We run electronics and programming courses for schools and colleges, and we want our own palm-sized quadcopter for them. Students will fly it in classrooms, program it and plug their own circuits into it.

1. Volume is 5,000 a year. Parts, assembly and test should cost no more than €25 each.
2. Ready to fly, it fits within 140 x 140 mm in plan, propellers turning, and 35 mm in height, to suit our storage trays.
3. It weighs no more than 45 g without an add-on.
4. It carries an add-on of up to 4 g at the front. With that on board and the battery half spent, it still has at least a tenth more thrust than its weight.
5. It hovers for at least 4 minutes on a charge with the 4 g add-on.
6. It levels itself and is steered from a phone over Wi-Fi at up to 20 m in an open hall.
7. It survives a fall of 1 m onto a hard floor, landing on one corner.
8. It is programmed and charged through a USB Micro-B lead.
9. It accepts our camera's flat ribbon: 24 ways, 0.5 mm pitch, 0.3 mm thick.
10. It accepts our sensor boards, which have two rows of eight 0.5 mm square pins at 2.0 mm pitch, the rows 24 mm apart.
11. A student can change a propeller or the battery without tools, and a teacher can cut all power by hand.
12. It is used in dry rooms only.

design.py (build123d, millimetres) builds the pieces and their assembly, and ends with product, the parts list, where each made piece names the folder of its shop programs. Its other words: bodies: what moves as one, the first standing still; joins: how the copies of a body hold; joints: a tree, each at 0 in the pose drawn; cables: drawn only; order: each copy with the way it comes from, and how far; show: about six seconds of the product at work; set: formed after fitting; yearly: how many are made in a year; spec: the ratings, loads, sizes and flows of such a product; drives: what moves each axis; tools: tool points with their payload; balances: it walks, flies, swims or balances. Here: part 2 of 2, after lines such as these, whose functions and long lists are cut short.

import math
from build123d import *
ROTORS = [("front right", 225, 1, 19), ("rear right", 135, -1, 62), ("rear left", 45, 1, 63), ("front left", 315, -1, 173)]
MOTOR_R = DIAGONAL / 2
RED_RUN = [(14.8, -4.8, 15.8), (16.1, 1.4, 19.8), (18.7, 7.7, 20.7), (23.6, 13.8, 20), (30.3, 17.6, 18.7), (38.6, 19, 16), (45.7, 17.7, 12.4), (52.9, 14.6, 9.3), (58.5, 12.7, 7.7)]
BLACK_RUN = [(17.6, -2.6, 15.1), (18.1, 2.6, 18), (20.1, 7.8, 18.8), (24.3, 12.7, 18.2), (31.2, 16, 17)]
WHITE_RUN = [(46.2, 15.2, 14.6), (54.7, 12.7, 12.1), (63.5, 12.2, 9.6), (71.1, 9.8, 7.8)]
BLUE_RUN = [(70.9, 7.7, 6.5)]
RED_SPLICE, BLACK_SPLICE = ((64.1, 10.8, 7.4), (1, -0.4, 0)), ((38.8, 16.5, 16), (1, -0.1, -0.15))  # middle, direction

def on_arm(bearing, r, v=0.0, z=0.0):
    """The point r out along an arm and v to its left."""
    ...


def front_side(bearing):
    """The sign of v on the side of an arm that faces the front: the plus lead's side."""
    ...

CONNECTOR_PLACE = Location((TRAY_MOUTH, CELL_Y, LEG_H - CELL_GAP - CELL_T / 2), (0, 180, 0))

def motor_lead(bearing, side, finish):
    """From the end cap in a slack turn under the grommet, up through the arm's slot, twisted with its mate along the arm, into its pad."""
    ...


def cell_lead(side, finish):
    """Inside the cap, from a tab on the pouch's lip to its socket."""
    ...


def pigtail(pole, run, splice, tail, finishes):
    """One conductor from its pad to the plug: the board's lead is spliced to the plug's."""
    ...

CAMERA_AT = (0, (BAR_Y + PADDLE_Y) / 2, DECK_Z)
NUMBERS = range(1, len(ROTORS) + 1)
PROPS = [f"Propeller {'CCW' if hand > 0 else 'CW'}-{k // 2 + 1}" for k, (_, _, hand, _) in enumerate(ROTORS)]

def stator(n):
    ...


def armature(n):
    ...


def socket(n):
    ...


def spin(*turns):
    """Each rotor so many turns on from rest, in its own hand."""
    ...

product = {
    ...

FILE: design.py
    # Direct drive, 0.68 mN m an ampere. With 3.7 V on it a motor draws 1.2 A and turns its propeller at 31,000 rpm for 18 g of thrust.
    # That is 1.7 times the craft's 43 g. A half-spent cell (0.125 ohm) sags to 3.2 V, which leaves 59 g, less 1 g for the guards' struts. A hover takes 24,000 rpm and 2.5 A.
    # The cell has one place. The full payload moves the centre of mass 3.5 forward, and the controller gives the front pair a tenth more thrust.
    "drives": [{"joint": name, "by": [f"Motor can-{n}", f"Motor shaft-{n}"], "rated": 0.00075, "peak": 0.0012, "speed": 186000} for n, (name, _, _, _) in zip(NUMBERS, ROTORS)],
    "tools": [{"on": "Frame board-1", "at": list(CAMERA_AT), "payload_kg": 0.004}],
    "balances": True,  # it flies
    # Rails:
    #   CELL  3.7 V (4.2 V when full) from the protected cell (9 A, 18 A burst) through the plug (9 A, 15 A burst) and the 20 AWG pigtail to J1
    #   VBAT  CELL through the 8 A fuse F1, for the motors: 4.4 A at full thrust on a full cell, and 9.3 A for a moment if all four start from rest
    #   VLOGIC  CELL through the 1 A fuse F2, to Q6 and the socket strip J4: 0.55 A in a hover, 0.85 A at the deepest sag
    #   VBUS  5 V, 0.5 A from the USB socket J2, for the bench and the 150 mA charger U7 with its thermistor
    #         The TVS array U9 behind the socket clamps VBUS and both data lines
    #   VBOOST  3.7 V at least, from the boost converter U8 (2 A, from 2 V in), fed through Q6 or from VBUS through a Schottky diode.
    #         A step to full throttle on a spent cell (3.5 V at rest) leaves U8 2.4 V at least; the firmware warns at 3.2 V in a hover
    #   3V3   0.45 A with a camera, from VBOOST through the regulator U4 (1 A, 0.2 V of dropout at that load):
    #         radio module U1, inertial sensor U2 (I2C), serial bridge U3, socket strips J4 and J5, regulators U5 and U6
    #   2V8 and 1V2  0.05 A each from U5 and U6, to the camera connector J3
    # Motors 1 to 4: VBAT, low-side MOSFETs Q1 to Q4 (8 A) with flyback diodes, pads M1 to M4, a twisted pair each, 3 A if one stalls alone.
    # There are no brakes, encoders or fans. The firmware ramps the throttle, and cuts the gates after a tumble or when the link is lost.
    # The gates fall when the module resets; pulling the plug cuts the drives.
    # Motor leads and pigtail are soldered through plated holes; the arms' slots and the tray's hooks keep them from swinging.
    "cables": [
        *[motor_lead(bearing, way * front_side(bearing), finish) for _, bearing, hand, _ in ROTORS
          for way, finish in zip((1, -1), ("red plastic", "#14204a plastic") if hand > 0 else ("white plastic", "black plastic"))],
        *pigtail(0, RED_RUN, RED_SPLICE, BLUE_RUN, ("red plastic", "#1555b0 plastic")),
        *pigtail(1, BLACK_RUN, BLACK_SPLICE, WHITE_RUN, ("black plastic", "white plastic")),
        cell_lead(1, "red plastic"), cell_lead(-1, "black plastic"),
    ],
    "order": [
        {"put": ["Frame board-1"]},
        *[{"put": unit, "from": [0, 0, 1], "travel": 10} for unit in (
            ["Radio module-1", "Radio shield-1"], ["Ribbon connector-1", "Ribbon latch-1", "Ribbon contacts-1"], ["USB socket-1", "USB tongue-1"],
            socket(1), socket(2))],
        {"put": ["Splice-1", "Splice-2"], "from": [0, 0, 1], "travel": 10},
        {"put": ["Battery plug-1", "Plug pins-1"], "from": [0, 0, 1], "travel": 10},
        {"put": [f"Leg-{n}" for n in NUMBERS], "from": [0, 0, -1], "travel": 10},
        {"put": ["Cell tape-1"], "from": [0, 0, -1], "travel": 10},
        {"put": ["Cell tray-1"], "from": [0, 0, -1], "travel": 15},
        {"put": [f"Guard-{n}" for n in NUMBERS], "from": [0, 0, 1], "travel": 10},
        {"put": [f"Grommet-{n}" for n in NUMBERS], "from": [0, 0, 1], "travel": 10},
        # Leads first, one on each side of the leg. Its seat stops the motor at its height, and backs the end cap when a propeller is pressed on.
        *[{"put": stator(n) + armature(n), "from": [0, 0, 1], "travel": 20} for n in NUMBERS],
        {"put": PROPS, "from": [0, 0, 1], "travel": 10},
        {"put": ["Cell-1", "Cell head-1", "Cell connector-1", "Cell contact-1", "Cell contact-2"], "from": [-1, 0, 0], "travel": 40},
    ],
    "show": [
        {"move": spin(1, 1, 1, 1), "seconds": 1},  # armed, idling
        {"move": spin(6, 6, 6, 6), "seconds": 1.5, "steady": True},  # climb
        {"move": spin(9, 11, 11, 9), "seconds": 1, "steady": True},  # pitch forward: the rear pair is faster
        {"move": spin(14, 16, 14, 12), "seconds": 1, "steady": True},  # roll left: the right pair is faster
        {"move": spin(19, 19, 19, 15), "seconds": 1, "steady": True},  # yaw: one diagonal is faster
        {"move": spin(21, 21, 21, 17), "seconds": 1},  # land
    ],
    "spec": {
        "grams": 43,
        "volts": 3.7,
        "loads": [{"on": "Leg-1", "newtons": 15, "way": [0, 0, 1], "at": list(on_arm(ROTORS[0][1], MOTOR_R))},  # a fall of 1 m on one leg: the craft pivots about it, and the arm bends as under 15 N
                  {"on": "Frame board-1", "newtons": 4, "way": [0, 0, -1], "at": list(CAMERA_AT)},  # the payload in that fall
                  {"on": "Cell head-1", "newtons": 10, "way": [-1, 0, 0], "at": list(CONNECTOR_PLACE.position)}],  # the plug's pull, or the cell in a fall on its side
    },
}
